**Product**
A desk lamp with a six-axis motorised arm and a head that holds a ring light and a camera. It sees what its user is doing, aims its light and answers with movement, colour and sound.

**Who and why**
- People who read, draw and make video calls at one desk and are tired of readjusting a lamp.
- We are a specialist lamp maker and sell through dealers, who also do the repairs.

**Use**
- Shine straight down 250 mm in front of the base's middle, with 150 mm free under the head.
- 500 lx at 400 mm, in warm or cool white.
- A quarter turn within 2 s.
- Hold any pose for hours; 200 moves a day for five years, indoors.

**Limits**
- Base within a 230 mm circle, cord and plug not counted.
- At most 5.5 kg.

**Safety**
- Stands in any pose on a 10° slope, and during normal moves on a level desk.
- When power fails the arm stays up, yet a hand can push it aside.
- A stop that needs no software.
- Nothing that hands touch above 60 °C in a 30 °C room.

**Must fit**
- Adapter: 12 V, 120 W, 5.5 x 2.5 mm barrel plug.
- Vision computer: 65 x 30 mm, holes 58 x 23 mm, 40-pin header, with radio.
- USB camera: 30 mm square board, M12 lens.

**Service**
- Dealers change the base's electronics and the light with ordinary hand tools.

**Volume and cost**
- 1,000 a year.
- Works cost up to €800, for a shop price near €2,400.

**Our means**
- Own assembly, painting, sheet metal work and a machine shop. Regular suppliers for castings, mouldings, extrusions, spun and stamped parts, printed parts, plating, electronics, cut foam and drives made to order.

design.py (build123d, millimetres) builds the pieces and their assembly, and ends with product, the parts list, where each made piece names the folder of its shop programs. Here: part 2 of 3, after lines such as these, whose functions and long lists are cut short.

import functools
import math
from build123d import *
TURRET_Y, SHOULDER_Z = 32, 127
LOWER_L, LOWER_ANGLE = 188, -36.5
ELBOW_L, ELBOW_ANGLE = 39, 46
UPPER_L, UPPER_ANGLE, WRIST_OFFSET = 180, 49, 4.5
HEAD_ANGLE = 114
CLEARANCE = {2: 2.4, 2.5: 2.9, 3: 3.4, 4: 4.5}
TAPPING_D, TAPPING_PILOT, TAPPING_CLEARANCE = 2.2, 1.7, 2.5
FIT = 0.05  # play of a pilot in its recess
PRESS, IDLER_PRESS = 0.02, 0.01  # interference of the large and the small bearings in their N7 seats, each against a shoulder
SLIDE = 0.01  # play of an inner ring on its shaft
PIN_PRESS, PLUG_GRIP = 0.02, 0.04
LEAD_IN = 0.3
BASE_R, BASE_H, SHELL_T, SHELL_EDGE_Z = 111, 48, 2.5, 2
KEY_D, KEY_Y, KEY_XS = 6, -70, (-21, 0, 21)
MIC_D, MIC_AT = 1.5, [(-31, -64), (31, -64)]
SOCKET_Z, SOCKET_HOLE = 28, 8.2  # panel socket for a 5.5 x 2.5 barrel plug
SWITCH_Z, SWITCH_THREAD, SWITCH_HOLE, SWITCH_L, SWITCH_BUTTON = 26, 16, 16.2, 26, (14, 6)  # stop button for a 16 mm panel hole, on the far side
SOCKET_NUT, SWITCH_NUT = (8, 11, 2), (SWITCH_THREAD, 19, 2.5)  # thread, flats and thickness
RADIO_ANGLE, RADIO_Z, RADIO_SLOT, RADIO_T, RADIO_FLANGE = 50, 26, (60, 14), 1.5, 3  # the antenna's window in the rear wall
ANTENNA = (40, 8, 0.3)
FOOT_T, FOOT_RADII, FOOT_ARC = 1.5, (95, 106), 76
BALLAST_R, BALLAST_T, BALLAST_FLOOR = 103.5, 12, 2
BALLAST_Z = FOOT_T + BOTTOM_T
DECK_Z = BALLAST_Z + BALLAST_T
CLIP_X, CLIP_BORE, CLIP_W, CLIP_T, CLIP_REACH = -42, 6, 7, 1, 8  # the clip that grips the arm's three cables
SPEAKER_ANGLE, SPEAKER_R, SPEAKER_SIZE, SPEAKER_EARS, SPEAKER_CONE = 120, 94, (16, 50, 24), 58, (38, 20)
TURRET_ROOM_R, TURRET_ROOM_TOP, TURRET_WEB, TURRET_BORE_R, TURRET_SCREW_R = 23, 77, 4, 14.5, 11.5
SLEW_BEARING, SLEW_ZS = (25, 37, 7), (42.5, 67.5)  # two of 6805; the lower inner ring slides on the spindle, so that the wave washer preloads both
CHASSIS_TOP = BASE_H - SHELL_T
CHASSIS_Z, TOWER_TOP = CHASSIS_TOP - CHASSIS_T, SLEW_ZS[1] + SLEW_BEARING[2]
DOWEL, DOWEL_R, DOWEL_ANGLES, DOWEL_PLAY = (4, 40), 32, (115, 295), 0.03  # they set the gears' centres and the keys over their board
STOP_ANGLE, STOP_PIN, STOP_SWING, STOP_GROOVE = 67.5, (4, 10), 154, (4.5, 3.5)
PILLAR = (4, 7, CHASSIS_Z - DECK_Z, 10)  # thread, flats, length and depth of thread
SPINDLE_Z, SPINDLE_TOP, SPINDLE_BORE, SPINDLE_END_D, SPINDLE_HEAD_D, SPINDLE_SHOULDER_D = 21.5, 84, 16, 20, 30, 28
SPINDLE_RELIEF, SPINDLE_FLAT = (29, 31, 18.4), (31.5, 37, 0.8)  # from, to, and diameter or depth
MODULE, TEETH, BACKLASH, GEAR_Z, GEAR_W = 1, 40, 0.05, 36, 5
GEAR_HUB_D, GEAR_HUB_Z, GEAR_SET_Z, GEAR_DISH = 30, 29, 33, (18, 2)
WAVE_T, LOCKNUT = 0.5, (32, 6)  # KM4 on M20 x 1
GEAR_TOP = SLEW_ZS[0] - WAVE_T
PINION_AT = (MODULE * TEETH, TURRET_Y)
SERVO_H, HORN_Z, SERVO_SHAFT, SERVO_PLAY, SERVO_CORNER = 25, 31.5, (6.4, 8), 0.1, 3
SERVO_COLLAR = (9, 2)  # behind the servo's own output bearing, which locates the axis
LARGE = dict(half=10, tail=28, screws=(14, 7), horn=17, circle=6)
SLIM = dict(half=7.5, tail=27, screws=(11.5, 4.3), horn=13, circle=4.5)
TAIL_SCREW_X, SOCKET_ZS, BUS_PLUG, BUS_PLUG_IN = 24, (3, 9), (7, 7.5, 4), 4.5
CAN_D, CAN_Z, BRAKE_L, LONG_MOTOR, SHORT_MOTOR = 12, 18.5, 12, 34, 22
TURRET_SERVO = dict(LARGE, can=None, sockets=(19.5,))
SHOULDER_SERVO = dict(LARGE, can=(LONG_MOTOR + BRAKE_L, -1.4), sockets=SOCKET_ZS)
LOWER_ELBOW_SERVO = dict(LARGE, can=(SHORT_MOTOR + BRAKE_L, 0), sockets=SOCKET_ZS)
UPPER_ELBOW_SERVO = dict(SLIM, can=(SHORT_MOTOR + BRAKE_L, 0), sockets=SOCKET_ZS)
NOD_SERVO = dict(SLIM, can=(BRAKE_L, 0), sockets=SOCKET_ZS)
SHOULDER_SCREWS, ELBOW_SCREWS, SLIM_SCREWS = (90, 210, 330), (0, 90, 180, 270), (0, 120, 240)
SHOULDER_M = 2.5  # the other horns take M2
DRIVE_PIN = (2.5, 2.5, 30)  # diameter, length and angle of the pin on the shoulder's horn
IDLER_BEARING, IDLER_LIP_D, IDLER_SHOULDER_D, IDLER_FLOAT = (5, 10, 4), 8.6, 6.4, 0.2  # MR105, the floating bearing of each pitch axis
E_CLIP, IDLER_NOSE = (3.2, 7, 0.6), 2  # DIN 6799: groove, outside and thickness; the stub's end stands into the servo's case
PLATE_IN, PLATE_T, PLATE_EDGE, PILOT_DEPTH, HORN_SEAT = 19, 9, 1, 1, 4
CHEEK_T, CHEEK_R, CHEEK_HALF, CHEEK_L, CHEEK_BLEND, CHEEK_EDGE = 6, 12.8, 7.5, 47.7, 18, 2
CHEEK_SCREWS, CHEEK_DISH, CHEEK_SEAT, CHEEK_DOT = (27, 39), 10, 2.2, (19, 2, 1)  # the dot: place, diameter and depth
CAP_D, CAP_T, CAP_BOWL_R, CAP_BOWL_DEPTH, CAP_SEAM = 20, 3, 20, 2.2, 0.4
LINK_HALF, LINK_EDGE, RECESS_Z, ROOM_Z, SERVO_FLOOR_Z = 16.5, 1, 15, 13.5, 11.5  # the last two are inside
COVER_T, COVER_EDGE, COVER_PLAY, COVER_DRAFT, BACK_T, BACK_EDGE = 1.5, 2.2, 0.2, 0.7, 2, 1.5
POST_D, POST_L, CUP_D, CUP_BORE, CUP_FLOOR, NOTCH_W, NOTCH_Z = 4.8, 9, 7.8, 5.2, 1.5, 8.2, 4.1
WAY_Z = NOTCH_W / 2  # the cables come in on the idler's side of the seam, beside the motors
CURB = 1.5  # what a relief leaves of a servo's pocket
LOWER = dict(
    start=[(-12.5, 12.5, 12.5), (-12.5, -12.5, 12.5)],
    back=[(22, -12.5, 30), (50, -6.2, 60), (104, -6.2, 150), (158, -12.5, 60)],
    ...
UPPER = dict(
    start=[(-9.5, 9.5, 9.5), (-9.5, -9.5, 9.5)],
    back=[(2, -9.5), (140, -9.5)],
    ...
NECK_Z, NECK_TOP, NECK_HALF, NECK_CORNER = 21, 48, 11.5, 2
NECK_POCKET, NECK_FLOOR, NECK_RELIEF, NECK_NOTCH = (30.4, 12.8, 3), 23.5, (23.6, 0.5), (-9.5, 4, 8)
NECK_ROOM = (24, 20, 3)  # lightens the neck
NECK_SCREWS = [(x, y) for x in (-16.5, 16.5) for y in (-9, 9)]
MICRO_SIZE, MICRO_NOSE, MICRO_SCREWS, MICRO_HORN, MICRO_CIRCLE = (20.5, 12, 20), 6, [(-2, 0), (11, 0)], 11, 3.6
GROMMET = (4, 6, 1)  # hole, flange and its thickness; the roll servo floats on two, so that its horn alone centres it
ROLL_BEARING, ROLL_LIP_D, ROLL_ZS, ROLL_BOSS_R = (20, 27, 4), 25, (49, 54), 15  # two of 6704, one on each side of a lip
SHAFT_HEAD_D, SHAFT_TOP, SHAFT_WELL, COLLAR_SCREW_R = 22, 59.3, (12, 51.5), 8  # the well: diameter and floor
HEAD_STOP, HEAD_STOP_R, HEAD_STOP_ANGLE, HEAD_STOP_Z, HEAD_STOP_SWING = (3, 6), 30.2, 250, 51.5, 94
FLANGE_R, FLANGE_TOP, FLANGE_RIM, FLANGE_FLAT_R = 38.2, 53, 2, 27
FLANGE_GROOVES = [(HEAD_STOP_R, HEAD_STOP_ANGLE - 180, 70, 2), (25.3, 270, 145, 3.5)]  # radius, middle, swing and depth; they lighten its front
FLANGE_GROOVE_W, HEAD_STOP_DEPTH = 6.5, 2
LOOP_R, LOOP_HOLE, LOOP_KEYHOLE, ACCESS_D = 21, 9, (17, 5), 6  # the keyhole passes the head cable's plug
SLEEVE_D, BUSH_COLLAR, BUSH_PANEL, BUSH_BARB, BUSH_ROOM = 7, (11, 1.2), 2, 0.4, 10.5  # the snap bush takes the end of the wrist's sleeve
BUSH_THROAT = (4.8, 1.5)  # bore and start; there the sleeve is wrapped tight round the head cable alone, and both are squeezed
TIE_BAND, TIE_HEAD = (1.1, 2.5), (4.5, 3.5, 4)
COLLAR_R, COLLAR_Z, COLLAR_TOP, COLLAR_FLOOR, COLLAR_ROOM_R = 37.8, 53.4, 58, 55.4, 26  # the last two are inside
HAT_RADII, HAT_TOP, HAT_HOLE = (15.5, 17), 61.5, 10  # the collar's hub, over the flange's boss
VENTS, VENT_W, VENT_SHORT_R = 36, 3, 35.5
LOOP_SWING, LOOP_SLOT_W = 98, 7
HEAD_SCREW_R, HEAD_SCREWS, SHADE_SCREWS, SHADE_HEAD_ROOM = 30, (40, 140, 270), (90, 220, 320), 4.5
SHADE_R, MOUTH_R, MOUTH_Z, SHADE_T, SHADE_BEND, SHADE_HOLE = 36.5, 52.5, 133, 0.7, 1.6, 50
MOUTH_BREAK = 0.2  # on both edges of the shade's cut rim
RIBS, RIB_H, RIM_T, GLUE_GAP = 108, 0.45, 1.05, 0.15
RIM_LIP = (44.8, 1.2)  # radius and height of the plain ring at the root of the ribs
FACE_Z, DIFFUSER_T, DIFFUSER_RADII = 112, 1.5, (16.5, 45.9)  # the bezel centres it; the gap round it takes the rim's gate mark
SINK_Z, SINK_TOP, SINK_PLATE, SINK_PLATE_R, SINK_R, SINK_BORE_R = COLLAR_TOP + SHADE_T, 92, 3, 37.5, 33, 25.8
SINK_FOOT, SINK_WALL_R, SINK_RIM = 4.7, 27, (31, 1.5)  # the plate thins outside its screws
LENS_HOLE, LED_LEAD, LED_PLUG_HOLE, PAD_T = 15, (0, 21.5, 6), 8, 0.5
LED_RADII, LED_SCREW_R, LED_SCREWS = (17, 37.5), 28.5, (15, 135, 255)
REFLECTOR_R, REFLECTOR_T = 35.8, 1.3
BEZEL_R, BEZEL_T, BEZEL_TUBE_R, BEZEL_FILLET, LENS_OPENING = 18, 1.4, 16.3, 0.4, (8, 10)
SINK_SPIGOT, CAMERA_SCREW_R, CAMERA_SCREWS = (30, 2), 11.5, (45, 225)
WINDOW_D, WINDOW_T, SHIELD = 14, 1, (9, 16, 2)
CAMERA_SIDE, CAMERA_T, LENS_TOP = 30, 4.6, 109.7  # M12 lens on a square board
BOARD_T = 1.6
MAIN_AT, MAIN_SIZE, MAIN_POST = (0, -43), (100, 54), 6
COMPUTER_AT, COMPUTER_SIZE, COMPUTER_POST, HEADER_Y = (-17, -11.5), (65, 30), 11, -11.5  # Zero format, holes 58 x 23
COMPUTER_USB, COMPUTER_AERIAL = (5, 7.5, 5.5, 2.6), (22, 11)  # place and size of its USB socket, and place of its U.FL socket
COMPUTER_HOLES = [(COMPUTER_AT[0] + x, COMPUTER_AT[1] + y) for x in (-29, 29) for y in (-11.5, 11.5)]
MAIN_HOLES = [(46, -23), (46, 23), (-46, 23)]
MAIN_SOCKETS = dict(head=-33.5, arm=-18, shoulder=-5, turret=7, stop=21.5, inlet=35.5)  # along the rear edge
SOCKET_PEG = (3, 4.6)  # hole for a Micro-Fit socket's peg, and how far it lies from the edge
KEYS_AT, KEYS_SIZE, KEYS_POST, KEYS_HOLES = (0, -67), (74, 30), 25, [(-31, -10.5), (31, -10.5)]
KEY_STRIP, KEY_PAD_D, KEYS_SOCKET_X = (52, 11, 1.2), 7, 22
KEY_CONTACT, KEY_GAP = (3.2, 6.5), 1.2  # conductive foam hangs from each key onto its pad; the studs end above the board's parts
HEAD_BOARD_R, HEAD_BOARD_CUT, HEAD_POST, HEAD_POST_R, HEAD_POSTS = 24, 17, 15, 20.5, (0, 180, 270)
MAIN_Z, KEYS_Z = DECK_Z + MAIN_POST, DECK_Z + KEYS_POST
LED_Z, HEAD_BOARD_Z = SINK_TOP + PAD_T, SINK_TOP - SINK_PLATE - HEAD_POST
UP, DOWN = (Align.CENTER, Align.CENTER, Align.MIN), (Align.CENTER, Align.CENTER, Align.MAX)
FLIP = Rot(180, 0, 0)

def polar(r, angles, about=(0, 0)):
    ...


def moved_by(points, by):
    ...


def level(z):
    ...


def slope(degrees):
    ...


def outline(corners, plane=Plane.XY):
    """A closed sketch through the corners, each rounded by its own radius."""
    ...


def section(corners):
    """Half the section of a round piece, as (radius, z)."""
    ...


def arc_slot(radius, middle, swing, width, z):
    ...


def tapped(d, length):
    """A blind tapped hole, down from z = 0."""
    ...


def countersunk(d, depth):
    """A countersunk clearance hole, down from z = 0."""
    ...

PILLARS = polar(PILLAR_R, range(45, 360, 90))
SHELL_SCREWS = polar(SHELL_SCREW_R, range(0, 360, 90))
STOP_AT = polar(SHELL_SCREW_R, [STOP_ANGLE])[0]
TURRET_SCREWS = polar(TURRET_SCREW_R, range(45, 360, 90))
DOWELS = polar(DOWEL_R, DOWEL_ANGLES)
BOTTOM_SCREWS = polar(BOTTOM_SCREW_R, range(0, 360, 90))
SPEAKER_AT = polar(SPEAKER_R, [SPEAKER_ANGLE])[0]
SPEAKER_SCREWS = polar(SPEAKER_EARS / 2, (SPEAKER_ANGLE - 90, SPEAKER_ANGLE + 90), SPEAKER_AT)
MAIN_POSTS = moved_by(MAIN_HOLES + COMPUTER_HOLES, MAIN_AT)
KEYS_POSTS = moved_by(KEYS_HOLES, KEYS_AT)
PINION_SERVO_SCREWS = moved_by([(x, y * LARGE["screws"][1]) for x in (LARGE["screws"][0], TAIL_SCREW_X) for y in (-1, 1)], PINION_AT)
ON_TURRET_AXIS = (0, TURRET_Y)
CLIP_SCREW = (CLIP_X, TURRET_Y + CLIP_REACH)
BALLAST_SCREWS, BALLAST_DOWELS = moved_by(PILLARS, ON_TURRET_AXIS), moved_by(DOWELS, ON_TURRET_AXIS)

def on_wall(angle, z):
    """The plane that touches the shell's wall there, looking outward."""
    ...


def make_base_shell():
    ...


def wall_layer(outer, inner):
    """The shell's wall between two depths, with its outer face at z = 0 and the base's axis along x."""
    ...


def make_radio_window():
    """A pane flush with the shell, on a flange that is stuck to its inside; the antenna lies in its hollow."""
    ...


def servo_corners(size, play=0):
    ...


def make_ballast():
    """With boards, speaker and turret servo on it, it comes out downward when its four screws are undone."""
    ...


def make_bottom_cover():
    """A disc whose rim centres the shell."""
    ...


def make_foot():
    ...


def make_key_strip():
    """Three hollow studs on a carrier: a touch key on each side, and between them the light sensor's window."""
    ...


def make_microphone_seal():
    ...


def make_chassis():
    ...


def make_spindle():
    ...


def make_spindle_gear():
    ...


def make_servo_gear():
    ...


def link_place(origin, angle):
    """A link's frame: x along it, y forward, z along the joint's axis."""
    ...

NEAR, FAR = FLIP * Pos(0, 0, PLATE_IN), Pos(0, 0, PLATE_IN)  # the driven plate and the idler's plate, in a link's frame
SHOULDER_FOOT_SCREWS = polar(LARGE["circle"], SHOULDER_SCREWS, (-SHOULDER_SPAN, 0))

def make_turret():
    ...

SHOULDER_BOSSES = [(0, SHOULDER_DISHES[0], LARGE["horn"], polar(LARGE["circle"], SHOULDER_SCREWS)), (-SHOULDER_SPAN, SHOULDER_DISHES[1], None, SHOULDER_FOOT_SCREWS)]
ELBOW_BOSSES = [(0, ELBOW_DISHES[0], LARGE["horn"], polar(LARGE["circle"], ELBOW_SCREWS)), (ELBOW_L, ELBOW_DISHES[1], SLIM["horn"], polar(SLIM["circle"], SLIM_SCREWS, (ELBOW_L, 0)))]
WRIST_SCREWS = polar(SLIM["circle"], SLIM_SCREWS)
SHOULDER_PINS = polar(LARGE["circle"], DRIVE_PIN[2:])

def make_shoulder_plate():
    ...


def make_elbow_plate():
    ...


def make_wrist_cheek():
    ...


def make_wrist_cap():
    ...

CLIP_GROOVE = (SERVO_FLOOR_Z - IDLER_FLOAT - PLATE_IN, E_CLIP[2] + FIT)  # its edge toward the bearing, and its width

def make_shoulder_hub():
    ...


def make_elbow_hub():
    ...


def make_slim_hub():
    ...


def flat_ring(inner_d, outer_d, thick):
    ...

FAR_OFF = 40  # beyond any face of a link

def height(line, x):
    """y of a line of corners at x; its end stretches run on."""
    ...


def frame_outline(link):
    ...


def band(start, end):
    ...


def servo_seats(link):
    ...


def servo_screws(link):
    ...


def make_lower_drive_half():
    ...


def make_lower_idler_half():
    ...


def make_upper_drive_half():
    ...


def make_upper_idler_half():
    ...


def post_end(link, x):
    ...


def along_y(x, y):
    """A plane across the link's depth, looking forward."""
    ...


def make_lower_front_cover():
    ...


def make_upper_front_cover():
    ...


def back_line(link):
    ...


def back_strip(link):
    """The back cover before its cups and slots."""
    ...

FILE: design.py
def back_cover(link):
    """A strip on the frame's back; its cups reach in to the front cover's posts, and its forked ends go on over the cables."""
    with BuildPart() as cover:
        add(back_strip(link))
        for x in link["posts"]:
            deep = post_end(link, x) - height(back_line(link), x) + BACK_T / 2
            with Locations(along_y(x, post_end(link, x))):
                Cone(CUP_D / 2, CUP_D / 2 - deep * slope(COVER_DRAFT), deep, align=DOWN)
                Cylinder(TAPPING_CLEARANCE / 2, CUP_FLOOR, align=DOWN, mode=Mode.SUBTRACT)
                with Locations((0, 0, -CUP_FLOOR)):
                    Cone(CUP_BORE / 2, CUP_BORE / 2 - deep * slope(COVER_DRAFT), deep + BACK_T, align=DOWN, mode=Mode.SUBTRACT)
        for tip, root in zip(link["back_cover"], (link["ways"][0][1], link["ways"][1][0])):
            with BuildSketch(along_y(tip, 0)), Locations((0, -WAY_Z)):
                SlotOverall(2 * abs(root - tip) + 4, NOTCH_W)
            extrude(amount=-FAR_OFF, mode=Mode.SUBTRACT)
    return cover.part


def make_lower_back_cover():
    return back_cover(LOWER)


def make_upper_back_cover():
    return back_cover(UPPER)


def accent(link, k):
    """A red inlay between the front cover's skirt and the back cover."""
    with BuildSketch() as skirt:
        add(outline(link["skirt"]))
        offset(amount=COVER_PLAY)
    with BuildPart() as inlay:
        with BuildSketch():
            add(frame_outline(link))
            add(band(*link["accents"][k]), mode=Mode.INTERSECT)
            add(skirt.sketch, mode=Mode.SUBTRACT)
        extrude(amount=LINK_HALF - RECESS_Z, dir=(0, 0, 1))
    return inlay.part


def make_shoulder_accent():
    return accent(LOWER, 0)


def make_elbow_accent():
    return accent(LOWER, 1)


def make_wrist_accent():
    return accent(UPPER, 0)


# ================================================================ wrist
ROLL_SCREWS = polar(MICRO_CIRCLE, SLIM_SCREWS)
COLLAR_SCREWS, HEAD_STOP_AT = polar(COLLAR_SCREW_R, SLIM_SCREWS), polar(HEAD_STOP_R, [HEAD_STOP_ANGLE])[0]
MICRO_Z, ROLL_HORN_Z, ROLL_BOSS_TOP = NECK_FLOOR + GROMMET[2], NECK_TOP + 0.5, ROLL_ZS[1] + ROLL_BEARING[2]


def neck_outline():
    with BuildSketch(level(NECK_Z)) as sketch:
        RectangleRounded(2 * PLATE_IN, 2 * NECK_HALF, NECK_CORNER)
    return sketch.sketch


def neck_pocket():
    with BuildSketch(level(NECK_FLOOR)) as sketch:
        RectangleRounded(*NECK_POCKET)
    return sketch.sketch


def neck_room():
    with BuildSketch(level(NECK_FLOOR + CURB)) as sketch:
        RectangleRounded(*NECK_ROOM)
    return sketch.sketch


def make_neck():
    notch_x, notch_w, notch_depth = NECK_NOTCH
    with BuildPart() as neck:
        extrude(neck_outline(), NECK_TOP - NECK_Z)
        for pocket in (neck_pocket(), neck_room()):
            extrude(pocket, NECK_TOP - NECK_FLOOR, mode=Mode.SUBTRACT)
        with Locations(level(NECK_TOP)):
            Cylinder(NECK_RELIEF[0] / 2, NECK_RELIEF[1], align=DOWN, mode=Mode.SUBTRACT)
            with Locations((notch_x, NECK_HALF)):
                Box(notch_w, 2 * NECK_HALF, notch_depth, align=DOWN, mode=Mode.SUBTRACT)
            with Locations(NECK_SCREWS):
                add(tapped(2.5, 5), mode=Mode.SUBTRACT)
        with Locations(level(NECK_Z)), Locations(MICRO_SCREWS):
            Cylinder(GROMMET[0] / 2, NECK_FLOOR - NECK_Z, align=UP, mode=Mode.SUBTRACT)
        with Locations([(0, 0, z) for z in CHEEK_SCREWS]):
            Cylinder(2.5 / 2, 2 * PLATE_IN, rotation=(0, 90, 0), mode=Mode.SUBTRACT)
    return neck.part


def flange_section():
    seat, lip = (ROLL_BEARING[1] - PRESS) / 2, ROLL_ZS[0] + ROLL_BEARING[2]
    return dict(
        outside=[(FLANGE_FLAT_R, NECK_TOP), (FLANGE_R, FLANGE_TOP - FLANGE_RIM), (FLANGE_R, FLANGE_TOP)],
        boss=[(ROLL_BOSS_R, FLANGE_TOP), (ROLL_BOSS_R, ROLL_BOSS_TOP)],
        front_seat=[(seat + LEAD_IN, ROLL_BOSS_TOP), (seat, ROLL_BOSS_TOP - LEAD_IN), (seat, ROLL_ZS[1]), (ROLL_LIP_D / 2, ROLL_ZS[1])],
        back_seat=[(ROLL_LIP_D / 2, lip), (seat, lip), (seat, NECK_TOP + LEAD_IN), (seat + LEAD_IN, NECK_TOP)])


def flange_grooves():
    """The first is the stop groove: its ends meet the collar's pin before the collar's slot meets the cable."""
    swing = HEAD_STOP_SWING - math.degrees((FLANGE_GROOVE_W - HEAD_STOP[0]) / 2 / HEAD_STOP_R)
    grooves = [(HEAD_STOP_R, HEAD_STOP_ANGLE, swing, HEAD_STOP_DEPTH), *FLANGE_GROOVES]
    return [(arc_slot(*arc, FLANGE_GROOVE_W, FLANGE_TOP), depth) for *arc, depth in grooves]


def make_neck_flange():
    with BuildPart() as flange:
        revolve(section(sum(flange_section().values(), [])))
        for groove, depth in flange_grooves():
            extrude(groove, depth, dir=(0, 0, -1), mode=Mode.SUBTRACT)
        with Locations((0, LOOP_R, FLANGE_TOP)):
            Cylinder(BUSH_ROOM / 2, FLANGE_TOP - NECK_TOP - BUSH_PANEL, align=DOWN, mode=Mode.SUBTRACT)
        with BuildSketch(level(NECK_TOP)):
            with Locations((0, LOOP_R)):
                Circle(LOOP_HOLE / 2)
                SlotOverall(*LOOP_KEYHOLE)
            with Locations(polar(HEAD_SCREW_R, HEAD_SCREWS)):
                Circle(ACCESS_D / 2)
        extrude(amount=FLANGE_TOP - NECK_TOP, mode=Mode.SUBTRACT)
        with Locations(level(FLANGE_TOP)), Locations(NECK_SCREWS):
            add(countersunk(2.5, FLANGE_TOP - NECK_TOP), mode=Mode.SUBTRACT)
    return flange.part


def shaft_section():
    journal, head, (well, floor) = (ROLL_BEARING[0] - SLIDE) / 2, SHAFT_HEAD_D / 2, SHAFT_WELL
    return dict(
        pilot=[(0, ROLL_HORN_Z), (MICRO_HORN / 2, ROLL_HORN_Z), (MICRO_HORN / 2, NECK_TOP)],
        outside=[(head, NECK_TOP), (head, ROLL_ZS[0]), (journal, ROLL_ZS[0]), (journal, SHAFT_TOP - LEAD_IN), (journal - LEAD_IN, SHAFT_TOP)],
        well=[(well / 2, SHAFT_TOP), (well / 2, floor), (0, floor)])


def make_roll_shaft():
    """Its head lies behind the rear bearing and the collar is screwed to its end: the bearings carry every pull and tilt, the servo only turns it."""
    with BuildPart() as shaft:
        revolve(section(sum(shaft_section().values(), [])))
        with Locations(level(SHAFT_WELL[1])), Locations(ROLL_SCREWS):
            Hole(CLEARANCE[2] / 2)
        with Locations(level(SHAFT_TOP)), Locations(COLLAR_SCREWS):
            add(tapped(2, 4), mode=Mode.SUBTRACT)
    return shaft.part


def collar_section():
    pilot, washer, (inner, outer) = (ROLL_BEARING[0] + FIT) / 2, ROLL_BOSS_TOP + WAVE_T, HAT_RADII
    return dict(
        inside=[(HAT_HOLE / 2, HAT_TOP), (HAT_HOLE / 2, SHAFT_TOP), (pilot, SHAFT_TOP), (pilot, washer), (inner, washer), (inner, COLLAR_Z)],
        outside=[(COLLAR_R, COLLAR_Z), (COLLAR_R, COLLAR_TOP)],
        room=[(COLLAR_ROOM_R, COLLAR_TOP), (COLLAR_ROOM_R, COLLAR_FLOOR), (outer, COLLAR_FLOOR)],
        hat=[(outer, HAT_TOP - 0.5), (outer - 0.5, HAT_TOP)])


def vent_starts():
    """Each vent's angle, and the radius of its inner end: those at a screw or the stop pin stop short of it."""
    return [(a, VENT_SHORT_R if a in (*HEAD_SCREWS, *SHADE_SCREWS, HEAD_STOP_ANGLE) else COLLAR_ROOM_R - 2) for a in range(0, 360, 360 // VENTS)]


def loop_slot():
    return arc_slot(LOOP_R, 90, LOOP_SWING, LOOP_SLOT_W, COLLAR_Z)


def make_collar():
    with BuildPart() as collar:
        revolve(section(sum(collar_section().values(), [])))
        with BuildSketch(level(COLLAR_FLOOR)):
            for angle, start in vent_starts():
                with PolarLocations((start + COLLAR_R + VENT_W) / 2, 1, angle):
                    SlotCenterToCenter(COLLAR_R + VENT_W - start, VENT_W)
            with Locations(polar(HEAD_SCREW_R, SHADE_SCREWS)):
                Circle(SHADE_HEAD_ROOM / 2)
        extrude(amount=COLLAR_TOP - COLLAR_FLOOR, mode=Mode.SUBTRACT)
        extrude(loop_slot(), COLLAR_FLOOR - COLLAR_Z, dir=(0, 0, 1), mode=Mode.SUBTRACT)
        with Locations(level(HAT_TOP)), Locations(COLLAR_SCREWS):
            add(countersunk(2, HAT_TOP - SHAFT_TOP), mode=Mode.SUBTRACT)
        with Locations(HEAD_STOP_AT):
            Hole((HEAD_STOP[0] - PIN_PRESS) / 2)
        with Locations(level(COLLAR_Z)), Locations(polar(HEAD_SCREW_R, HEAD_SCREWS)):
            add(countersunk(2.5, COLLAR_TOP - COLLAR_Z), rotation=(180, 0, 0), mode=Mode.SUBTRACT)
    return collar.part


# ================================================================ head
FLARE = (MOUTH_R - SHADE_R) / (MOUTH_Z - COLLAR_TOP)


def shade_radius(z, inset=0):
    """The shade's cone at z, that far under its outer face."""
    return SHADE_R + FLARE * (z - COLLAR_TOP) - inset * math.hypot(1, FLARE)


def shade_line(inset):
    mouth = MOUTH_Z + inset * FLARE / math.hypot(1, FLARE)
    return [(SHADE_HOLE / 2, COLLAR_TOP + inset), (shade_radius(COLLAR_TOP + inset, inset), COLLAR_TOP + inset, SHADE_BEND + SHADE_T - inset), (shade_radius(mouth, inset), mouth)]


def make_shade():
    with BuildPart() as shade:
        revolve(section(shade_line(0) + shade_line(SHADE_T)[::-1]))
        chamfer(shade.edges().filter_by(GeomType.CIRCLE).sort_by(Axis.Z)[-2:], MOUTH_BREAK)
        for d, angles in ((2.5, HEAD_SCREWS), (2, SHADE_SCREWS)):
            with Locations(level(COLLAR_TOP)), Locations(polar(HEAD_SCREW_R, angles)):
                Cylinder(CLEARANCE[d] / 2, SHADE_T, align=UP, mode=Mode.SUBTRACT)
    return shade.part


def rim_room():
    """The finely fluted opening of the rim."""
    with BuildPart() as room:
        for z in (FACE_Z, MOUTH_Z):
            root = shade_radius(z, SHADE_T + GLUE_GAP + RIM_T)
            with BuildSketch(level(z)):
                Polygon([polar(root * (1 - k % 2 * RIB_H / MOUTH_R), [180 * k / RIBS])[0] for k in range(2 * RIBS)], align=None)
        loft(ruled=True)
    return room.part


def make_ribbed_rim():
    with BuildPart() as rim:
        with Locations(level(FACE_Z)):
            Cone(*(shade_radius(z, SHADE_T + GLUE_GAP) for z in (FACE_Z, MOUTH_Z)), MOUTH_Z - FACE_Z, align=UP)
        add(rim_room(), mode=Mode.SUBTRACT)
        (r, high), wall = RIM_LIP, shade_radius(FACE_Z, SHADE_T + 2 * GLUE_GAP)
        revolve(section([(r, FACE_Z), (wall, FACE_Z), (wall, FACE_Z + high), (r + FLARE * high, FACE_Z + high)]))
    return rim.part


def make_diffuser():
    return flat_ring(*(2 * r for r in DIFFUSER_RADII), DIFFUSER_T)


def reflector_section():
    foot, top = LED_Z + BOARD_T, FACE_Z - DIFFUSER_T
    edge = shade_radius(top - REFLECTOR_T, SHADE_T + 0.2)
    return dict(inside=[(REFLECTOR_R, foot), (edge - REFLECTOR_T, top)], outside=[(edge, top), (edge - 0.05, top - 1), (REFLECTOR_R + REFLECTOR_T, foot)])


def make_reflector():
    with BuildPart() as cone:
        revolve(section(sum(reflector_section().values(), [])))
    return cone.part


def sink_section():
    under, spigot, top = SINK_TOP - SINK_PLATE, SINK_SPIGOT[0] / 2, SINK_TOP + SINK_SPIGOT[1]
    return dict(
        foot=[(SINK_R - 0.5, SINK_Z), (SINK_R, SINK_Z + 0.5), (SINK_R, SINK_Z + SINK_FOOT)],
        waist=[(SINK_WALL_R, SINK_Z + SINK_FOOT), (SINK_WALL_R, under), (SINK_RIM[0], under), (SINK_RIM[0], SINK_TOP - SINK_RIM[1])],
        rim=[(SINK_PLATE_R, SINK_TOP - SINK_RIM[1]), (SINK_PLATE_R, SINK_TOP)],
        spigot=[(spigot, SINK_TOP), (spigot, top - 0.5), (spigot - 0.5, top)],
        inside=[(LENS_HOLE / 2, top), (LENS_HOLE / 2, under), (SINK_BORE_R, under), (SINK_BORE_R, SINK_Z + 0.5), (SINK_BORE_R + 0.5, SINK_Z)])


LED_SCREWS_AT, CAMERA_SCREWS_AT, HEAD_POSTS_AT = polar(LED_SCREW_R, LED_SCREWS), polar(CAMERA_SCREW_R, CAMERA_SCREWS), polar(HEAD_POST_R, HEAD_POSTS)


def make_heat_sink():
    """A cup that leads the LEDs' heat to the shade and the collar; the collar's vents air its inside."""
    with BuildPart() as sink:
        revolve(section(sum(sink_section().values(), [])))
        for d, angles in ((2.5, HEAD_SCREWS), (2, SHADE_SCREWS)):
            with Locations(level(SINK_Z)), Locations(polar(HEAD_SCREW_R, angles)):
                Cylinder(d / 2, SINK_FOOT, align=UP, mode=Mode.SUBTRACT)
        for d, places in ((2, LED_SCREWS_AT + HEAD_POSTS_AT + CAMERA_SCREWS_AT), (LED_PLUG_HOLE, [LED_LEAD[:2]])):
            with Locations(level(SINK_TOP - SINK_PLATE)), Locations(places):
                Cylinder(d / 2, SINK_PLATE + SINK_SPIGOT[1], align=UP, mode=Mode.SUBTRACT)
    return sink.part


def led_outline(screw_hole):
    """The ring under the LEDs, notched for their lead."""
    with BuildSketch() as sketch:
        Circle(LED_RADII[1])
        Circle(LED_RADII[0], mode=Mode.SUBTRACT)
        with Locations((0, LED_LEAD[1] / 2)):
            SlotCenterToCenter(LED_LEAD[1], LED_LEAD[2], rotation=90, mode=Mode.SUBTRACT)
        with Locations(LED_SCREWS_AT):
            Circle(screw_hole / 2, mode=Mode.SUBTRACT)
    return sketch.sketch


def make_thermal_pad():
    with BuildPart() as pad:
        extrude(led_outline(3), PAD_T)
    return pad.part


def make_bezel():
    """A disc on a tube that keeps the LEDs' light from the lens; the tube sits on the heat sink's spigot."""
    lean, bore, ring = (FACE_Z - SINK_TOP) * slope(COVER_DRAFT), SINK_SPIGOT[0] / 2 + 2 * FIT, WINDOW_D / 2 + 0.15
    with BuildPart() as bezel:
        revolve(section([(bore, SINK_TOP), (BEZEL_TUBE_R - lean, SINK_TOP), (BEZEL_TUBE_R, FACE_Z), (BEZEL_R, FACE_Z), (BEZEL_R - 0.1, FACE_Z + BEZEL_T, 0.6),
                         (LENS_OPENING[1] / 2, FACE_Z + BEZEL_T), (LENS_OPENING[0] / 2, FACE_Z + 0.4), (LENS_OPENING[0] / 2, FACE_Z), (bore - lean, FACE_Z, BEZEL_FILLET)]))
        with BuildSketch(level(FACE_Z)):
            Circle(ring + 1)
            Circle(ring, mode=Mode.SUBTRACT)
        extrude(amount=-WINDOW_T)
    return bezel.part


def make_window():
    with BuildPart() as window:
        Cylinder(WINDOW_D / 2, WINDOW_T, align=UP)
    return window.part


def make_light_shield():
    return flat_ring(*SHIELD)


# ================================================================ boards
def plain_board(size, holes):
    with BuildPart() as board:
        with BuildSketch():
            RectangleRounded(*size, 3)
            with Locations(holes):
                Circle(2.7 / 2, mode=Mode.SUBTRACT)
        extrude(amount=BOARD_T)
    return board.part


def make_main_board():
    with BuildPart() as board:
        add(plain_board(MAIN_SIZE, MAIN_HOLES + COMPUTER_HOLES))
        with Locations([(MAIN_SOCKETS[name], MAIN_SIZE[1] / 2 - SOCKET_PEG[1]) for name in ("arm", "stop")]):
            Hole(SOCKET_PEG[0] / 2)
    return board.part


def make_key_board():
    return plain_board(KEYS_SIZE, KEYS_HOLES)


def make_led_ring():
    with BuildPart() as board:
        extrude(led_outline(2.2), BOARD_T)
    return board.part


HEAD_BOARD_HOLES = [(x, -y) for x, y in HEAD_POSTS_AT]  # the board's parts face the collar


def make_head_board():
    with BuildPart() as board:
        with BuildSketch():
            Circle(HEAD_BOARD_R)
            with Locations((0, -HEAD_BOARD_CUT)):
                Rectangle(2 * HEAD_BOARD_R, HEAD_BOARD_R, align=(Align.CENTER, Align.MAX), mode=Mode.SUBTRACT)
            with Locations(HEAD_BOARD_HOLES):
                Circle(2.2 / 2, mode=Mode.SUBTRACT)
        extrude(amount=BOARD_T)
    return board.part


# ================================================================ bought units and standard parts
def make_servo_case(size):
    with BuildPart() as case:
        extrude(outline(servo_corners(size)), SERVO_H, dir=(0, 0, 1))
        with Locations((0, 0, SERVO_H)):
            Cylinder(SERVO_SHAFT[0] / 2 + FIT, SERVO_SHAFT[1] + 0.5, align=DOWN, mode=Mode.SUBTRACT)
        with Locations((0, 0, SERVO_H - SERVO_SHAFT[1] + SERVO_COLLAR[1] + FIT)):
            Cylinder(SERVO_COLLAR[0] / 2 + FIT, SERVO_COLLAR[1] + FIT + 0.5, align=DOWN, mode=Mode.SUBTRACT)
        Cylinder(IDLER_LIP_D / 2, IDLER_NOSE + 0.5, align=UP, mode=Mode.SUBTRACT)
        if size["can"]:
            length, aside = size["can"]
            with Locations((size["tail"] - SERVO_CORNER, aside, CAN_Z)):
                Cylinder(CAN_D / 2, length + SERVO_CORNER, rotation=(0, 90, 0), align=UP)
        for (hx, hy, z0), (_, _, z1) in case_threads(size):
            with Locations((hx, hy, min(z0, z1))):
                Cylinder(2 / 2, abs(z1 - z0), align=UP, mode=Mode.SUBTRACT)
        with Locations([(size["tail"], 0, z) for z in size["sockets"]]):
            Box(2 * BUS_PLUG_IN, *BUS_PLUG[1:], mode=Mode.SUBTRACT)
    return case.part


def case_threads(size):
    x, y = size["screws"]
    under = [(x, y), (x, -y)] + [(TAIL_SCREW_X, y), (TAIL_SCREW_X, -y)] * (size is TURRET_SERVO)
    return [((*p, 0), (*p, 5)) for p in under] + [((*p, SERVO_H), (*p, SERVO_H - 5)) for p in under[:2]]


def horn_threads(size, angles, screw=2):
    return [(screw, (*p, HORN_Z), (*p, HORN_Z - 5)) for p in polar(size["circle"], angles)]


def make_servo_output(size, angles, screw=2, pins=()):
    """The horn on its shaft."""
    shaft, root, r = SERVO_SHAFT[0] / 2, SERVO_H - SERVO_SHAFT[1], (size["horn"] - FIT) / 2
    with BuildPart() as output:
        revolve(section([(0, root), (shaft, root), (shaft, SERVO_H + 0.5), (r, SERVO_H + 0.5), (r, HORN_Z - LEAD_IN), (r - LEAD_IN, HORN_Z), (0, HORN_Z)]))
        with Locations((0, 0, root)):
            Cylinder(SERVO_COLLAR[0] / 2, SERVO_COLLAR[1], align=UP)
        for d, (x, y, z0), (_, _, z1) in horn_threads(size, angles, screw):
            with Locations((x, y, min(z0, z1))):
                Cylinder(d / 2, abs(z1 - z0), align=UP, mode=Mode.SUBTRACT)
        for x, y in pins:
            with Locations((x, y, HORN_Z - DRIVE_PIN[1])):
                add(make_dowel(DRIVE_PIN[0] - FIT, 2 * DRIVE_PIN[1]))
    return output.part


def make_micro_case():
    length, width, high = MICRO_SIZE
    with BuildPart() as case:
        with BuildSketch():
            with Locations((length / 2 - MICRO_NOSE, 0)):
                RectangleRounded(length, width, NECK_POCKET[2])
        extrude(amount=high)
        with Locations((0, 0, high)):
            Cylinder(2.05, 6, align=DOWN, mode=Mode.SUBTRACT)
        with Locations(MICRO_SCREWS):
            Cylinder(2 / 2, 5, align=UP, mode=Mode.SUBTRACT)
    return case.part


def make_micro_output():
    high, face = MICRO_SIZE[2], ROLL_HORN_Z - MICRO_Z
    with BuildPart() as output:
        revolve(section([(0, high - 6), (2, high - 6), (2, high + 0.5), ((MICRO_HORN - FIT) / 2, high + 0.5), ((MICRO_HORN - FIT) / 2, face), (0, face)]))
        with Locations(level(face)), Locations(ROLL_SCREWS):
            Cylinder(2 / 2, face - high - 0.5, align=DOWN, mode=Mode.SUBTRACT)
    return output.part


def make_grommet():
    """With its eyelet; the panel's outer face is z = 0."""
    (hole, flange, thick), panel = GROMMET, NECK_FLOOR - NECK_Z
    with BuildPart() as grommet:
        revolve(section([(1.1, -thick), (flange / 2, -thick), (flange / 2, 0), (hole / 2, 0), (hole / 2, panel), (flange / 2, panel), (flange / 2, panel + thick), (1.1, panel + thick)]))
    return grommet.part


def make_bus_plug():
    with BuildPart() as plug:
        Box(BUS_PLUG[0], BUS_PLUG[1] + PLUG_GRIP, BUS_PLUG[2], align=(Align.MIN, Align.CENTER, Align.CENTER))
    return plug.part


def make_bearing(bore, outside, width):
    """The inner ring, and the outer ring with balls and shields."""
    split, ball, middle = (bore + 0.32 * (outside - bore)) / 2, (outside - bore) / 12, width / 2
    race = [(split, middle - ball), (split - ball, middle), (split, middle + ball)]
    with BuildPart() as inner:
        revolve(section([(bore / 2, 0), (split, 0), *race, (split, width), (bore / 2, width)]))
    with BuildPart() as outer:
        revolve(section([(outside / 2, 0), *moved_by([(split, 0), *race, (split, width)], (0.2, 0)), (outside / 2, width)]))
    return inner.part, outer.part


def make_e_clip():
    """Open toward x."""
    groove, outside, thick = E_CLIP
    with BuildPart() as clip:
        add(flat_ring(groove, outside, thick))
        Box(outside, 0.85 * groove, thick, align=(Align.MIN, Align.CENTER, Align.MIN), mode=Mode.SUBTRACT)
    return clip.part


def make_cap_screw(d, length):
    head, key = {2: (3.8, 1.5), 2.5: (4.5, 2), 3: (5.5, 2.5)}[d]
    with BuildPart() as screw:
        revolve(section([(0, -length), (d / 2, -length), (d / 2, 0), (head / 2, 0), (head / 2, 0.9 * d), (head / 2 - 0.1 * d, d), (0, d)]))
        with BuildSketch(level(d)):
            RegularPolygon(key / 2, 6, major_radius=False)
        extrude(amount=-0.55 * d, mode=Mode.SUBTRACT)
    return screw.part


def make_sunk_screw(d, length):
    head = 1.12 * d
    with BuildPart() as screw:
        revolve(section([(0, -length), (d / 2, -length), (d / 2, d / 2 - head), (head, 0), (0, 0)]))
        with BuildSketch():
            RegularPolygon(0.31 * d, 6, major_radius=False)
        extrude(amount=-0.44 * d, mode=Mode.SUBTRACT)
    return screw.part


def make_pan_screw(d, length, pointed=False):
    head, high = (0.95 * d, 0.83 * d) if pointed else (d, 0.82 * d)
    tip = [(0.2, -length), (d / 2, 0.8 * d - length)] if pointed else [(d / 2, -length)]
    with BuildPart() as screw:
        revolve(section([(0, -length), *tip, (d / 2, 0), (head, 0), (head, high, 0.5 * high), (0, high)]))
        with BuildSketch(level(high)):
            Rectangle(d, 0.25 * d)
            Rectangle(0.25 * d, d)
        extrude(amount=-0.55 * high, mode=Mode.SUBTRACT)
    return screw.part


def make_set_screw(d, length):
    with BuildPart() as screw:
        revolve(section([(0, -length), (0.38 * d, -length), (d / 2, 0.12 * d - length), (d / 2, 0), (0, 0)]))
        with BuildSketch():
            RegularPolygon(d / 4, 6, major_radius=False)
        extrude(amount=-d / 2, mode=Mode.SUBTRACT)
    return screw.part


def make_dowel(d, length):
    with BuildPart() as pin:
        Cylinder(d / 2, length, align=UP)
        chamfer(pin.edges().filter_by(GeomType.CIRCLE), d / 10)
    return pin.part


def make_standoff(d, flats, length, stud):
    """A hexagon post from z = 0, with a stud below and a tapped hole above."""
    with BuildPart() as post:
        with BuildSketch():
            RegularPolygon(flats / 2, 6, major_radius=False)
        extrude(amount=length)
        Cylinder(d / 2, stud, align=DOWN)
        with Locations((0, 0, length)):
            Cylinder(d / 2, min(2.4 * d, length - 0.8), align=DOWN, mode=Mode.SUBTRACT)
    return post.part


def make_pillar():
    """A hexagon post, tapped at both ends."""
    d, flats, length, thread = PILLAR
    with BuildPart() as pillar:
        with BuildSketch():
            RegularPolygon(flats / 2, 6, major_radius=False)
        extrude(amount=length)
        with Locations((0, 0, 0), (0, 0, length - thread)):
            Cylinder(d / 2, thread, align=UP, mode=Mode.SUBTRACT)
    return pillar.part


def make_locknut():
    with BuildPart() as nut:
        add(flat_ring(SPINDLE_END_D, *LOCKNUT))
        with PolarLocations(LOCKNUT[0] / 2, 4):
            Box(4, 4, LOCKNUT[1], align=UP, mode=Mode.SUBTRACT)
    return nut.part

def make_speaker():
    """A driver in its own closed box, firing along x, with an ear at each end."""
    with BuildPart() as speaker:
        with BuildSketch():
            RectangleRounded(*SPEAKER_SIZE[:2], 4)
        extrude(amount=SPEAKER_SIZE[2])
        with BuildSketch():
            SlotCenterToCenter(SPEAKER_EARS, 8, rotation=90)
            with GridLocations(0, SPEAKER_EARS, 1, 2):
                Circle(CLEARANCE[2.5] / 2, mode=Mode.SUBTRACT)
        extrude(amount=2)
        with BuildSketch(Plane.YZ.offset(SPEAKER_SIZE[0] / 2)):
            with Locations((0, SPEAKER_SIZE[2] / 2)):
                SlotOverall(*SPEAKER_CONE)
        extrude(amount=-2, taper=45, mode=Mode.SUBTRACT)
    return speaker.part


def make_computer():
    with BuildPart() as computer:
        add(plain_board(COMPUTER_SIZE, moved_by(COMPUTER_HOLES, [-v for v in COMPUTER_AT])))
        with Locations((0, HEADER_Y)):
            Box(50.8, 5, 2.3, align=DOWN)  # 40-pin header
        with Locations((-4, 0, BOARD_T)):
            Box(15, 15, 1.5, align=UP)  # processor
            with Locations((17, 0)):
                Box(12, 12, 1.5, align=UP)  # radio
        with Locations((COMPUTER_USB[0], (COMPUTER_SIZE[1] - COMPUTER_USB[2]) / 2, BOARD_T)):
            Box(*COMPUTER_USB[1:], align=UP)
        with Locations((*COMPUTER_AERIAL, BOARD_T)):
            Cylinder(1, 1.2, align=UP)
    return computer.part


def make_camera():
    with BuildPart() as camera:
        with BuildSketch():
            RectangleRounded(CAMERA_SIDE, CAMERA_SIDE, 2)
            with Locations(CAMERA_SCREWS_AT):
                Circle(CLEARANCE[2] / 2, mode=Mode.SUBTRACT)
        extrude(amount=-CAMERA_T)
        lens = LENS_TOP - (SINK_TOP - SINK_PLATE)
        revolve(section([(0, 0), (7.3, 0), (7.3, 9), (6, 9), (6, lens - 4), (7, lens - 4), (7, lens), (3.5, lens), (3, lens - 0.8), (0, lens - 0.4)]))
    return camera.part


def make_socket():
    """The power inlet: its flange bears on z = 0, the M8 thread passes through the shell."""
    with BuildPart() as socket:
        revolve(section([(0, -13), (3.25, -13), (3.25, -8), (4, -8), (4, 0), (5, 0), (5, 2), (2.75, 2), (2.75, -7.5), (0, -7.5)]))
    return socket.part


def make_panel_nut(d, flats, thick):
    with BuildPart() as nut:
        with BuildSketch():
            RegularPolygon(flats / 2, 6, major_radius=False)
            Circle(d / 2, mode=Mode.SUBTRACT)
        extrude(amount=thick)
    return nut.part


def make_stop_switch():
    """Its bezel bears on z = 0."""
    r, well = SWITCH_THREAD / 2, SWITCH_BUTTON[0] / 2 + 0.1
    with BuildPart() as switch:
        revolve(section([(0, -SWITCH_L), (r - 1, -SWITCH_L), (r - 1, -10), (r, -10), (r, 0), (r + 1.5, 0), (r + 1.5, 1), (r + 0.5, 2), (well, 2), (well, -2), (0, -2)]))
    return switch.part


def make_stop_button():
    with BuildPart() as button:
        with Locations((0, 0, -2)):
            Cylinder(SWITCH_BUTTON[0] / 2, SWITCH_BUTTON[1] + 2, align=UP)
        fillet(button.edges().sort_by(Axis.Z)[-1], 1.5)
    return button.part


def make_antenna():
    """As it lies in the radio window."""
    length, width, thick = ANTENNA
    with BuildPart() as antenna:
        Box(width, length, RADIO_SLOT[1], align=DOWN)
        add(wall_layer(RADIO_T, RADIO_T + thick), mode=Mode.INTERSECT)
    return antenna.part


def make_cable_clip():
    """A loop round cables that run along x, and its foot toward y."""
    r = CLIP_BORE / 2 + CLIP_T
    with BuildPart() as clip:
        with BuildSketch(Plane.YZ):
            Rectangle(CLIP_REACH + CLIP_W / 2, 2 * CLIP_T, align=Align.MIN)
            with Locations((0, r)):
                Circle(r)
                Circle(CLIP_BORE / 2, mode=Mode.SUBTRACT)
        extrude(amount=CLIP_W / 2, both=True)
        with Locations((0, CLIP_REACH)):
            Hole(CLEARANCE[2.5] / 2)
    return clip.part


def make_cable_bush():
    """Its collar bears on z = 0."""
    (collar, high), bore, r, long = BUSH_COLLAR, SLEEVE_D / 2, LOOP_HOLE / 2, FLANGE_TOP - NECK_TOP
    throat, start = BUSH_THROAT
    with BuildPart() as bush:
        revolve(section([(bore, -high, 0.8), (collar / 2, -high, 0.4), (collar / 2, 0), (r, 0), (r, BUSH_PANEL), (r + BUSH_BARB, BUSH_PANEL), (r - BUSH_BARB, long),
                         (throat / 2, long, 0.5), (throat / 2, start), (bore, 0)]))
    return bush.part


def make_cable_tie():
    """Drawn tight round a sleeve that runs along z, with its head toward x."""
    (thick, width), r = TIE_BAND, SLEEVE_D / 2
    with BuildPart() as tie:
        Cylinder(r + thick, width)
        Hole(r)
        with Locations((r + thick / 2, 0)):
            Box(*TIE_HEAD, align=(Align.MIN, Align.CENTER, Align.CENTER))
    return tie.part


def make_key_contact():
    with BuildPart() as contact:
        Cylinder(KEY_CONTACT[0] / 2, KEY_CONTACT[1])
    return contact.part


PLUG_L = 28


def make_power_plug():
    r = (5.5 + PLUG_GRIP) / 2
    with BuildPart() as plug:
        revolve(section([(0, -9.5), (r, -9.5), (r, 0), (4.5, 0), (4.5, 17), (3, 19), (2.4, PLUG_L), (0, PLUG_L)]))
    return plug.part


# ================================================================ where the links stand
ON_AXIS = Pos(*ON_TURRET_AXIS)
AT_SHOULDER = link_place((0, TURRET_Y, SHOULDER_Z), 0)
AT_LOWER = link_place(AT_SHOULDER.position, LOWER_ANGLE)
AT_ELBOW = link_place((AT_LOWER * Pos(LOWER_L, 0)).position, ELBOW_ANGLE)
AT_UPPER = link_place((AT_ELBOW * Pos(ELBOW_L, 0)).position, UPPER_ANGLE)
AT_WRIST = link_place((AT_UPPER * Pos(UPPER_L, WRIST_OFFSET)).position, HEAD_ANGLE)
AT_HEAD = Pos(AT_WRIST.position) * Rot(HEAD_ANGLE, 0, 0)
AT_PINION = Pos(*PINION_AT, BALLAST_Z + BALLAST_FLOOR)
AT_SPEAKER = Pos(*SPEAKER_AT, DECK_Z) * Rot(0, 0, SPEAKER_ANGLE)
AT_INLET, AT_SWITCH = on_wall(90, SOCKET_Z).location, on_wall(0, SWITCH_Z).location
AT_RADIO = on_wall(RADIO_ANGLE, RADIO_Z).location * Rot(0, 0, 90)
PINION_TURN = Rot(0, 0, 180 / TEETH)
LINKS = [(AT_LOWER, LOWER), (AT_UPPER, UPPER)]
# J2 to J5: where each servo's case stands, and the plates' frame on its axis.
CASES = [place * seat * Pos(0, 0, SERVO_FLOOR_Z) * FLIP for place, link in LINKS for _, seat in servo_seats(link)]
PIVOTS = [AT_SHOULDER, AT_ELBOW, AT_ELBOW * Pos(ELBOW_L, 0), AT_WRIST]
OUTPUTS = [pivot * Pos(0, 0, SERVO_FLOOR_Z) * FLIP for pivot in PIVOTS]
SIDES = (NEAR, FAR)
# Where a sleeve enters a link, a tie on it stops behind the wall and keeps a pull off the plugs: link, place and heading
TIES = [(AT_LOWER, (47.5, -2.5), (1, 0.9)), (AT_LOWER, (138.5, -5), (1, -0.9)), (AT_UPPER, (48, -5), (1, 0.8)), (AT_UPPER, (128, -4.8), (1, -0.8))]


def spots(place, points, z, turn=Rot(0, 0, 0)):
    return [place * Pos(x, y, z) * turn for x, y in points]


def behind_wall(half, thick):
    """Where a nut of that half width comes to lie in the shell's curve."""
    return Pos(0, 0, math.sqrt((BASE_R - SHELL_T) ** 2 - half ** 2) - BASE_R - thick)


if __name__ == "__main__":
    slew_inner, slew_outer = make_bearing(*SLEW_BEARING)
    idler_inner, idler_outer = make_bearing(*IDLER_BEARING)
    roll_inner, roll_outer = make_bearing(*ROLL_BEARING)
    bus_plug, grommet, dowel, e_clip = make_bus_plug(), make_grommet(), make_dowel(*DOWEL), make_e_clip()
    four_hole_output, slim_output = make_servo_output(LARGE, ELBOW_SCREWS), make_servo_output(SLIM, SLIM_SCREWS)
    foot, slim_hub, wrist_cap, pillar = make_foot(), make_slim_hub(), make_wrist_cap(), make_pillar()
    key_contact, microphone_seal, cable_tie = make_key_contact(), make_microphone_seal(), make_cable_tie()
    shoulder_plate, elbow_plate, wrist_cheek = make_shoulder_plate(), make_elbow_plate(), make_wrist_cheek()
    accents = make_shoulder_accent(), make_elbow_accent(), make_wrist_accent()
    cap, sunk, pan, post = (functools.cache(f) for f in (make_cap_screw, make_sunk_screw, make_pan_screw, make_standoff))
    floor, inlays = Pos(0, 0, 0), [Pos(0, 0, -LINK_HALF), Pos(0, 0, RECESS_Z)]
    MAIN_STANDOFF, COMPUTER_STANDOFF = (2.5, 5, MAIN_POST, 6), (2.5, 5, COMPUTER_POST, 6)
    KEYS_STANDOFF, HEAD_STANDOFF = (2.5, 5, KEYS_POST, 6), (2, 4, HEAD_POST, 3)
    stack, computer_z = moved_by(COMPUTER_HOLES, MAIN_AT), MAIN_Z + BOARD_T + COMPUTER_POST
    # J1 and J2 have a lead each; J3 to J5 have one in and one out.
    sockets = [("Turret", AT_PINION, TURRET_SERVO, TURRET_SERVO["sockets"][0]), ("Shoulder", CASES[0], SHOULDER_SERVO, SOCKET_ZS[0])] + [
        (*chained, z) for chained in zip(("Lower elbow", "Upper elbow", "Nod"), CASES[1:], (LOWER_ELBOW_SERVO, UPPER_ELBOW_SERVO, NOD_SERVO)) for z in SOCKET_ZS]
    plugs = [case * Pos(size["tail"] - BUS_PLUG_IN, 0, z) for _, case, size, z in sockets]

    assembly = Compound(children=[
        Pos(0, 0, BALLAST_Z) * make_ballast(),  # Ballast-1
        floor * make_base_shell(),  # Base shell-1
        Pos(0, 0, FOOT_T) * make_bottom_cover(),  # Bottom cover-1
        *[p * sunk(2.5, 6) for p in spots(floor, BOTTOM_SCREWS, FOOT_T, FLIP)],  # Bottom screw
        *[Rot(0, 0, a) * foot for a in range(45, 360, 90)],  # Foot
        Pos(0, KEY_Y, CHASSIS_TOP) * make_key_strip(),  # Key strip-1
        *[Pos(x, KEY_Y, (KEYS_Z + BOARD_T + BASE_H - KEY_STRIP[2]) / 2) * key_contact for x in KEY_XS[::2]],  # Key contact
        *[p * microphone_seal for p in spots(floor, MIC_AT, KEYS_Z + BOARD_T - 0.45)],  # Microphone seal
        AT_INLET * make_socket(),  # Power socket-1
        AT_INLET * behind_wall(SOCKET_NUT[1] / 2, SOCKET_NUT[2]) * Rot(0, 0, 30) * make_panel_nut(*SOCKET_NUT),  # Socket nut-1
        AT_SWITCH * make_stop_switch(),  # Stop switch-1
        AT_SWITCH * make_stop_button(),  # Stop button-1
        AT_SWITCH * behind_wall(SWITCH_NUT[1] / math.sqrt(3), SWITCH_NUT[2]) * make_panel_nut(*SWITCH_NUT),  # Switch nut-1
        AT_RADIO * make_radio_window(),  # Radio window-1
        AT_RADIO * make_antenna(),  # Antenna-1
        AT_INLET * Pos(0, 0, 2) * make_power_plug(),  # Power plug-1
        AT_SPEAKER * make_speaker(),  # Speaker-1
        *[p * post(*MAIN_STANDOFF) for p in spots(floor, MAIN_POSTS, DECK_Z)],  # Main standoff
        Pos(*MAIN_AT, MAIN_Z) * make_main_board(),  # Main board-1
        *[p * post(*COMPUTER_STANDOFF) for p in spots(floor, stack, MAIN_Z + BOARD_T)],  # Computer standoff
        Pos(*MAIN_AT, computer_z) * Pos(*COMPUTER_AT) * make_computer(),  # Computer-1
        *[p * post(*KEYS_STANDOFF) for p in spots(floor, KEYS_POSTS, DECK_Z)],  # Key standoff
        Pos(*KEYS_AT, KEYS_Z) * make_key_board(),  # Key board-1
        *[p * pan(2.5, 6) for p in spots(floor, SPEAKER_SCREWS, DECK_Z + 2)],  # Base screw
        *[p * pan(2.5, 6) for p in spots(Pos(*MAIN_AT), MAIN_HOLES, MAIN_Z + BOARD_T)],  # Base screw
        *[p * pan(2.5, 6) for p in spots(floor, stack, computer_z + BOARD_T)],  # Base screw
        *[p * pan(2.5, 6) for p in spots(floor, KEYS_POSTS, KEYS_Z + BOARD_T)],  # Base screw
        Pos(CLIP_X, TURRET_Y, DECK_Z) * make_cable_clip(),  # Cable clip-1
        *[p * pan(2.5, 6) for p in spots(floor, [CLIP_SCREW], DECK_Z + 2 * CLIP_T)],  # Base screw

        AT_PINION * make_servo_case(TURRET_SERVO),  # Turret servo-1
        AT_PINION * PINION_TURN * four_hole_output,  # Turret servo output-1
        *[p * sunk(2, 6) for p in spots(floor, PINION_SERVO_SCREWS, BALLAST_Z, FLIP)],  # Short servo screw
        Pos(*PINION_AT, GEAR_Z) * PINION_TURN * make_servo_gear(),  # Servo gear-1
        *[p * cap(2, 6) for p in spots(Pos(*PINION_AT) * PINION_TURN, polar(LARGE["circle"], ELBOW_SCREWS), GEAR_Z + GEAR_W - GEAR_DISH[1])],  # Gear screw
        *[p * pillar for p in spots(ON_AXIS, PILLARS, DECK_Z)],  # Pillar
        *[p * dowel for p in spots(ON_AXIS, DOWELS, CHASSIS_TOP - 0.5 - DOWEL[1])],  # Chassis dowel
        *[p * sunk(4, 20) for p in spots(floor, BALLAST_SCREWS, BALLAST_Z, FLIP)],  # Ballast screw
        ON_AXIS * make_chassis(),  # Chassis-1
        *[p * sunk(4, 10) for p in spots(ON_AXIS, PILLARS, CHASSIS_TOP)],  # Chassis screw
        *[p * sunk(3, 6) for p in spots(ON_AXIS, SHELL_SCREWS, BASE_H)],  # Shell screw
        ON_AXIS * Pos(*STOP_AT, CHASSIS_Z) * make_dowel(*STOP_PIN),  # Stop pin-1
        *[ON_AXIS * Pos(0, 0, z) * slew_outer for z in SLEW_ZS],  # Turret bearing outer
        *[ON_AXIS * Pos(0, 0, z) * slew_inner for z in SLEW_ZS],  # Turret bearing inner
        ON_AXIS * make_spindle(),  # Spindle-1
        ON_AXIS * Pos(0, 0, GEAR_TOP) * flat_ring(SLEW_BEARING[0] + 0.2, SPINDLE_SHOULDER_D + 0.5, WAVE_T),  # Wave washer-1
        ON_AXIS * make_spindle_gear(),  # Spindle gear-1
        ON_AXIS * Pos(SPINDLE_FLAT[2] - SPINDLE_END_D / 2 - 6, 0, GEAR_SET_Z) * Rot(0, -90, 0) * make_set_screw(3, 6),  # Set screw-1
        ON_AXIS * Pos(0, 0, GEAR_HUB_Z - LOCKNUT[1]) * make_locknut(),  # Locknut-1
        ON_AXIS * make_turret(),  # Turret-1
        *[p * cap(3, 8) for p in spots(ON_AXIS, TURRET_SCREWS, SPINDLE_TOP + TURRET_WEB)],  # Turret screw

        *[AT_SHOULDER * side * shoulder_plate for side in SIDES],  # Shoulder plate
        *[p * cap(SHOULDER_M, 8) for side in SIDES for p in spots(AT_SHOULDER * side, SHOULDER_FOOT_SCREWS, HORN_SEAT)],  # Plate screw
        *[p * cap(SHOULDER_M, 6) for side in SIDES for p in spots(AT_SHOULDER * side, SHOULDER_BOSSES[0][3], HORN_SEAT)],  # Shoulder screw
        *[AT_ELBOW * side * elbow_plate for side in SIDES],  # Elbow plate
        *[p * cap(2, 6) for side in SIDES for boss in ELBOW_BOSSES for p in spots(AT_ELBOW * side, boss[3], HORN_SEAT)],  # Horn screw
        *[AT_WRIST * side * wrist_cheek for side in SIDES],  # Wrist cheek
        *[p * sunk(2, 5) for side in SIDES for p in spots(AT_WRIST * side, WRIST_SCREWS, CHEEK_T - CAP_T)],  # Wrist screw
        *[p * cap(2.5, 6) for side in SIDES for p in spots(AT_WRIST * side, [(x, 0) for x in CHEEK_SCREWS], CHEEK_SEAT)],  # Cheek screw
        *[AT_WRIST * side * Pos(0, 0, CHEEK_T - CAP_T) * wrist_cap for side in SIDES],  # Wrist cap

        CASES[0] * make_servo_case(SHOULDER_SERVO),  # Shoulder servo-1
        OUTPUTS[0] * make_servo_output(LARGE, SHOULDER_SCREWS, SHOULDER_M, SHOULDER_PINS),  # Shoulder servo output-1
        CASES[1] * make_servo_case(LOWER_ELBOW_SERVO),  # Lower elbow servo-1
        OUTPUTS[1] * four_hole_output,  # Lower elbow servo output-1
        CASES[2] * make_servo_case(UPPER_ELBOW_SERVO),  # Upper elbow servo-1
        OUTPUTS[2] * slim_output,  # Upper elbow servo output-1
        CASES[3] * make_servo_case(NOD_SERVO),  # Nod servo-1
        OUTPUTS[3] * slim_output,  # Nod servo output-1
        *[p * bus_plug for p in plugs],  # Bus plug
        *[p * Pos(0, 0, SERVO_FLOOR_Z) * idler_outer for p in PIVOTS],  # Idler bearing outer
        *[p * Pos(0, 0, SERVO_FLOOR_Z) * idler_inner for p in PIVOTS],  # Idler bearing inner
        PIVOTS[0] * FAR * make_shoulder_hub(),  # Shoulder hub-1
        PIVOTS[1] * FAR * make_elbow_hub(),  # Elbow hub-1
        *[p * FAR * slim_hub for p in PIVOTS[2:]],  # Slim hub
        *[case * FLIP * Pos(0, 0, -IDLER_FLOAT - CLIP_GROOVE[1]) * Rot(0, 0, 180) * e_clip for case in CASES],  # Hub clip

        AT_LOWER * make_lower_drive_half(),  # Lower drive half-1
        AT_LOWER * make_lower_idler_half(),  # Lower idler half-1
        AT_LOWER * make_lower_front_cover(),  # Lower front cover-1
        AT_LOWER * make_lower_back_cover(),  # Lower back cover-1
        *[AT_LOWER * p * accents[0] for p in inlays],  # Shoulder accent
        *[AT_LOWER * p * accents[1] for p in inlays],  # Elbow accent
        AT_UPPER * make_upper_drive_half(),  # Upper drive half-1
        AT_UPPER * make_upper_idler_half(),  # Upper idler half-1
        AT_UPPER * make_upper_front_cover(),  # Upper front cover-1
        AT_UPPER * make_upper_back_cover(),  # Upper back cover-1
        *[AT_UPPER * p * accents[2] for p in inlays],  # Wrist accent
        *[p * sunk(2, 6) for place, link in LINKS for p in spots(place, servo_screws(link), -LINK_HALF, FLIP)],  # Short servo screw
        *[p * sunk(2, 8) for place, link in LINKS for p in spots(place, servo_screws(link), LINK_HALF)],  # Long servo screw
        *[p * sunk(2.5, 20) for place, link in LINKS for p in spots(place, link["ties"], -RECESS_Z, FLIP)],  # Frame screw
        *[place * along_y(x, post_end(link, x) - CUP_FLOOR).location * FLIP * pan(TAPPING_D, 9.5, True) for place, link in LINKS for x in link["posts"]],  # Cover screw
        *[place * Plane((*at, WAY_Z), x_dir=(0, 0, 1), z_dir=(*heading, 0)).location * cable_tie for place, at, heading in TIES],  # Cable tie

        AT_HEAD * make_neck(),  # Neck-1
        AT_HEAD * Pos(0, 0, MICRO_Z) * make_micro_case(),  # Roll servo-1
        AT_HEAD * Pos(0, 0, MICRO_Z) * make_micro_output(),  # Roll servo output-1
        *[p * grommet for p in spots(AT_HEAD, MICRO_SCREWS, NECK_Z)],  # Servo grommet
        *[p * pan(2, 8) for p in spots(AT_HEAD, MICRO_SCREWS, NECK_Z - GROMMET[2], FLIP)],  # Grommet screw
        AT_HEAD * make_neck_flange(),  # Neck flange-1
        AT_HEAD * Pos(0, LOOP_R, NECK_TOP) * make_cable_bush(),  # Cable bush-1
        *[p * sunk(2.5, 10) for p in spots(AT_HEAD, NECK_SCREWS, FLANGE_TOP)],  # Flange screw
        *[AT_HEAD * Pos(0, 0, z) * roll_outer for z in ROLL_ZS],  # Roll bearing outer
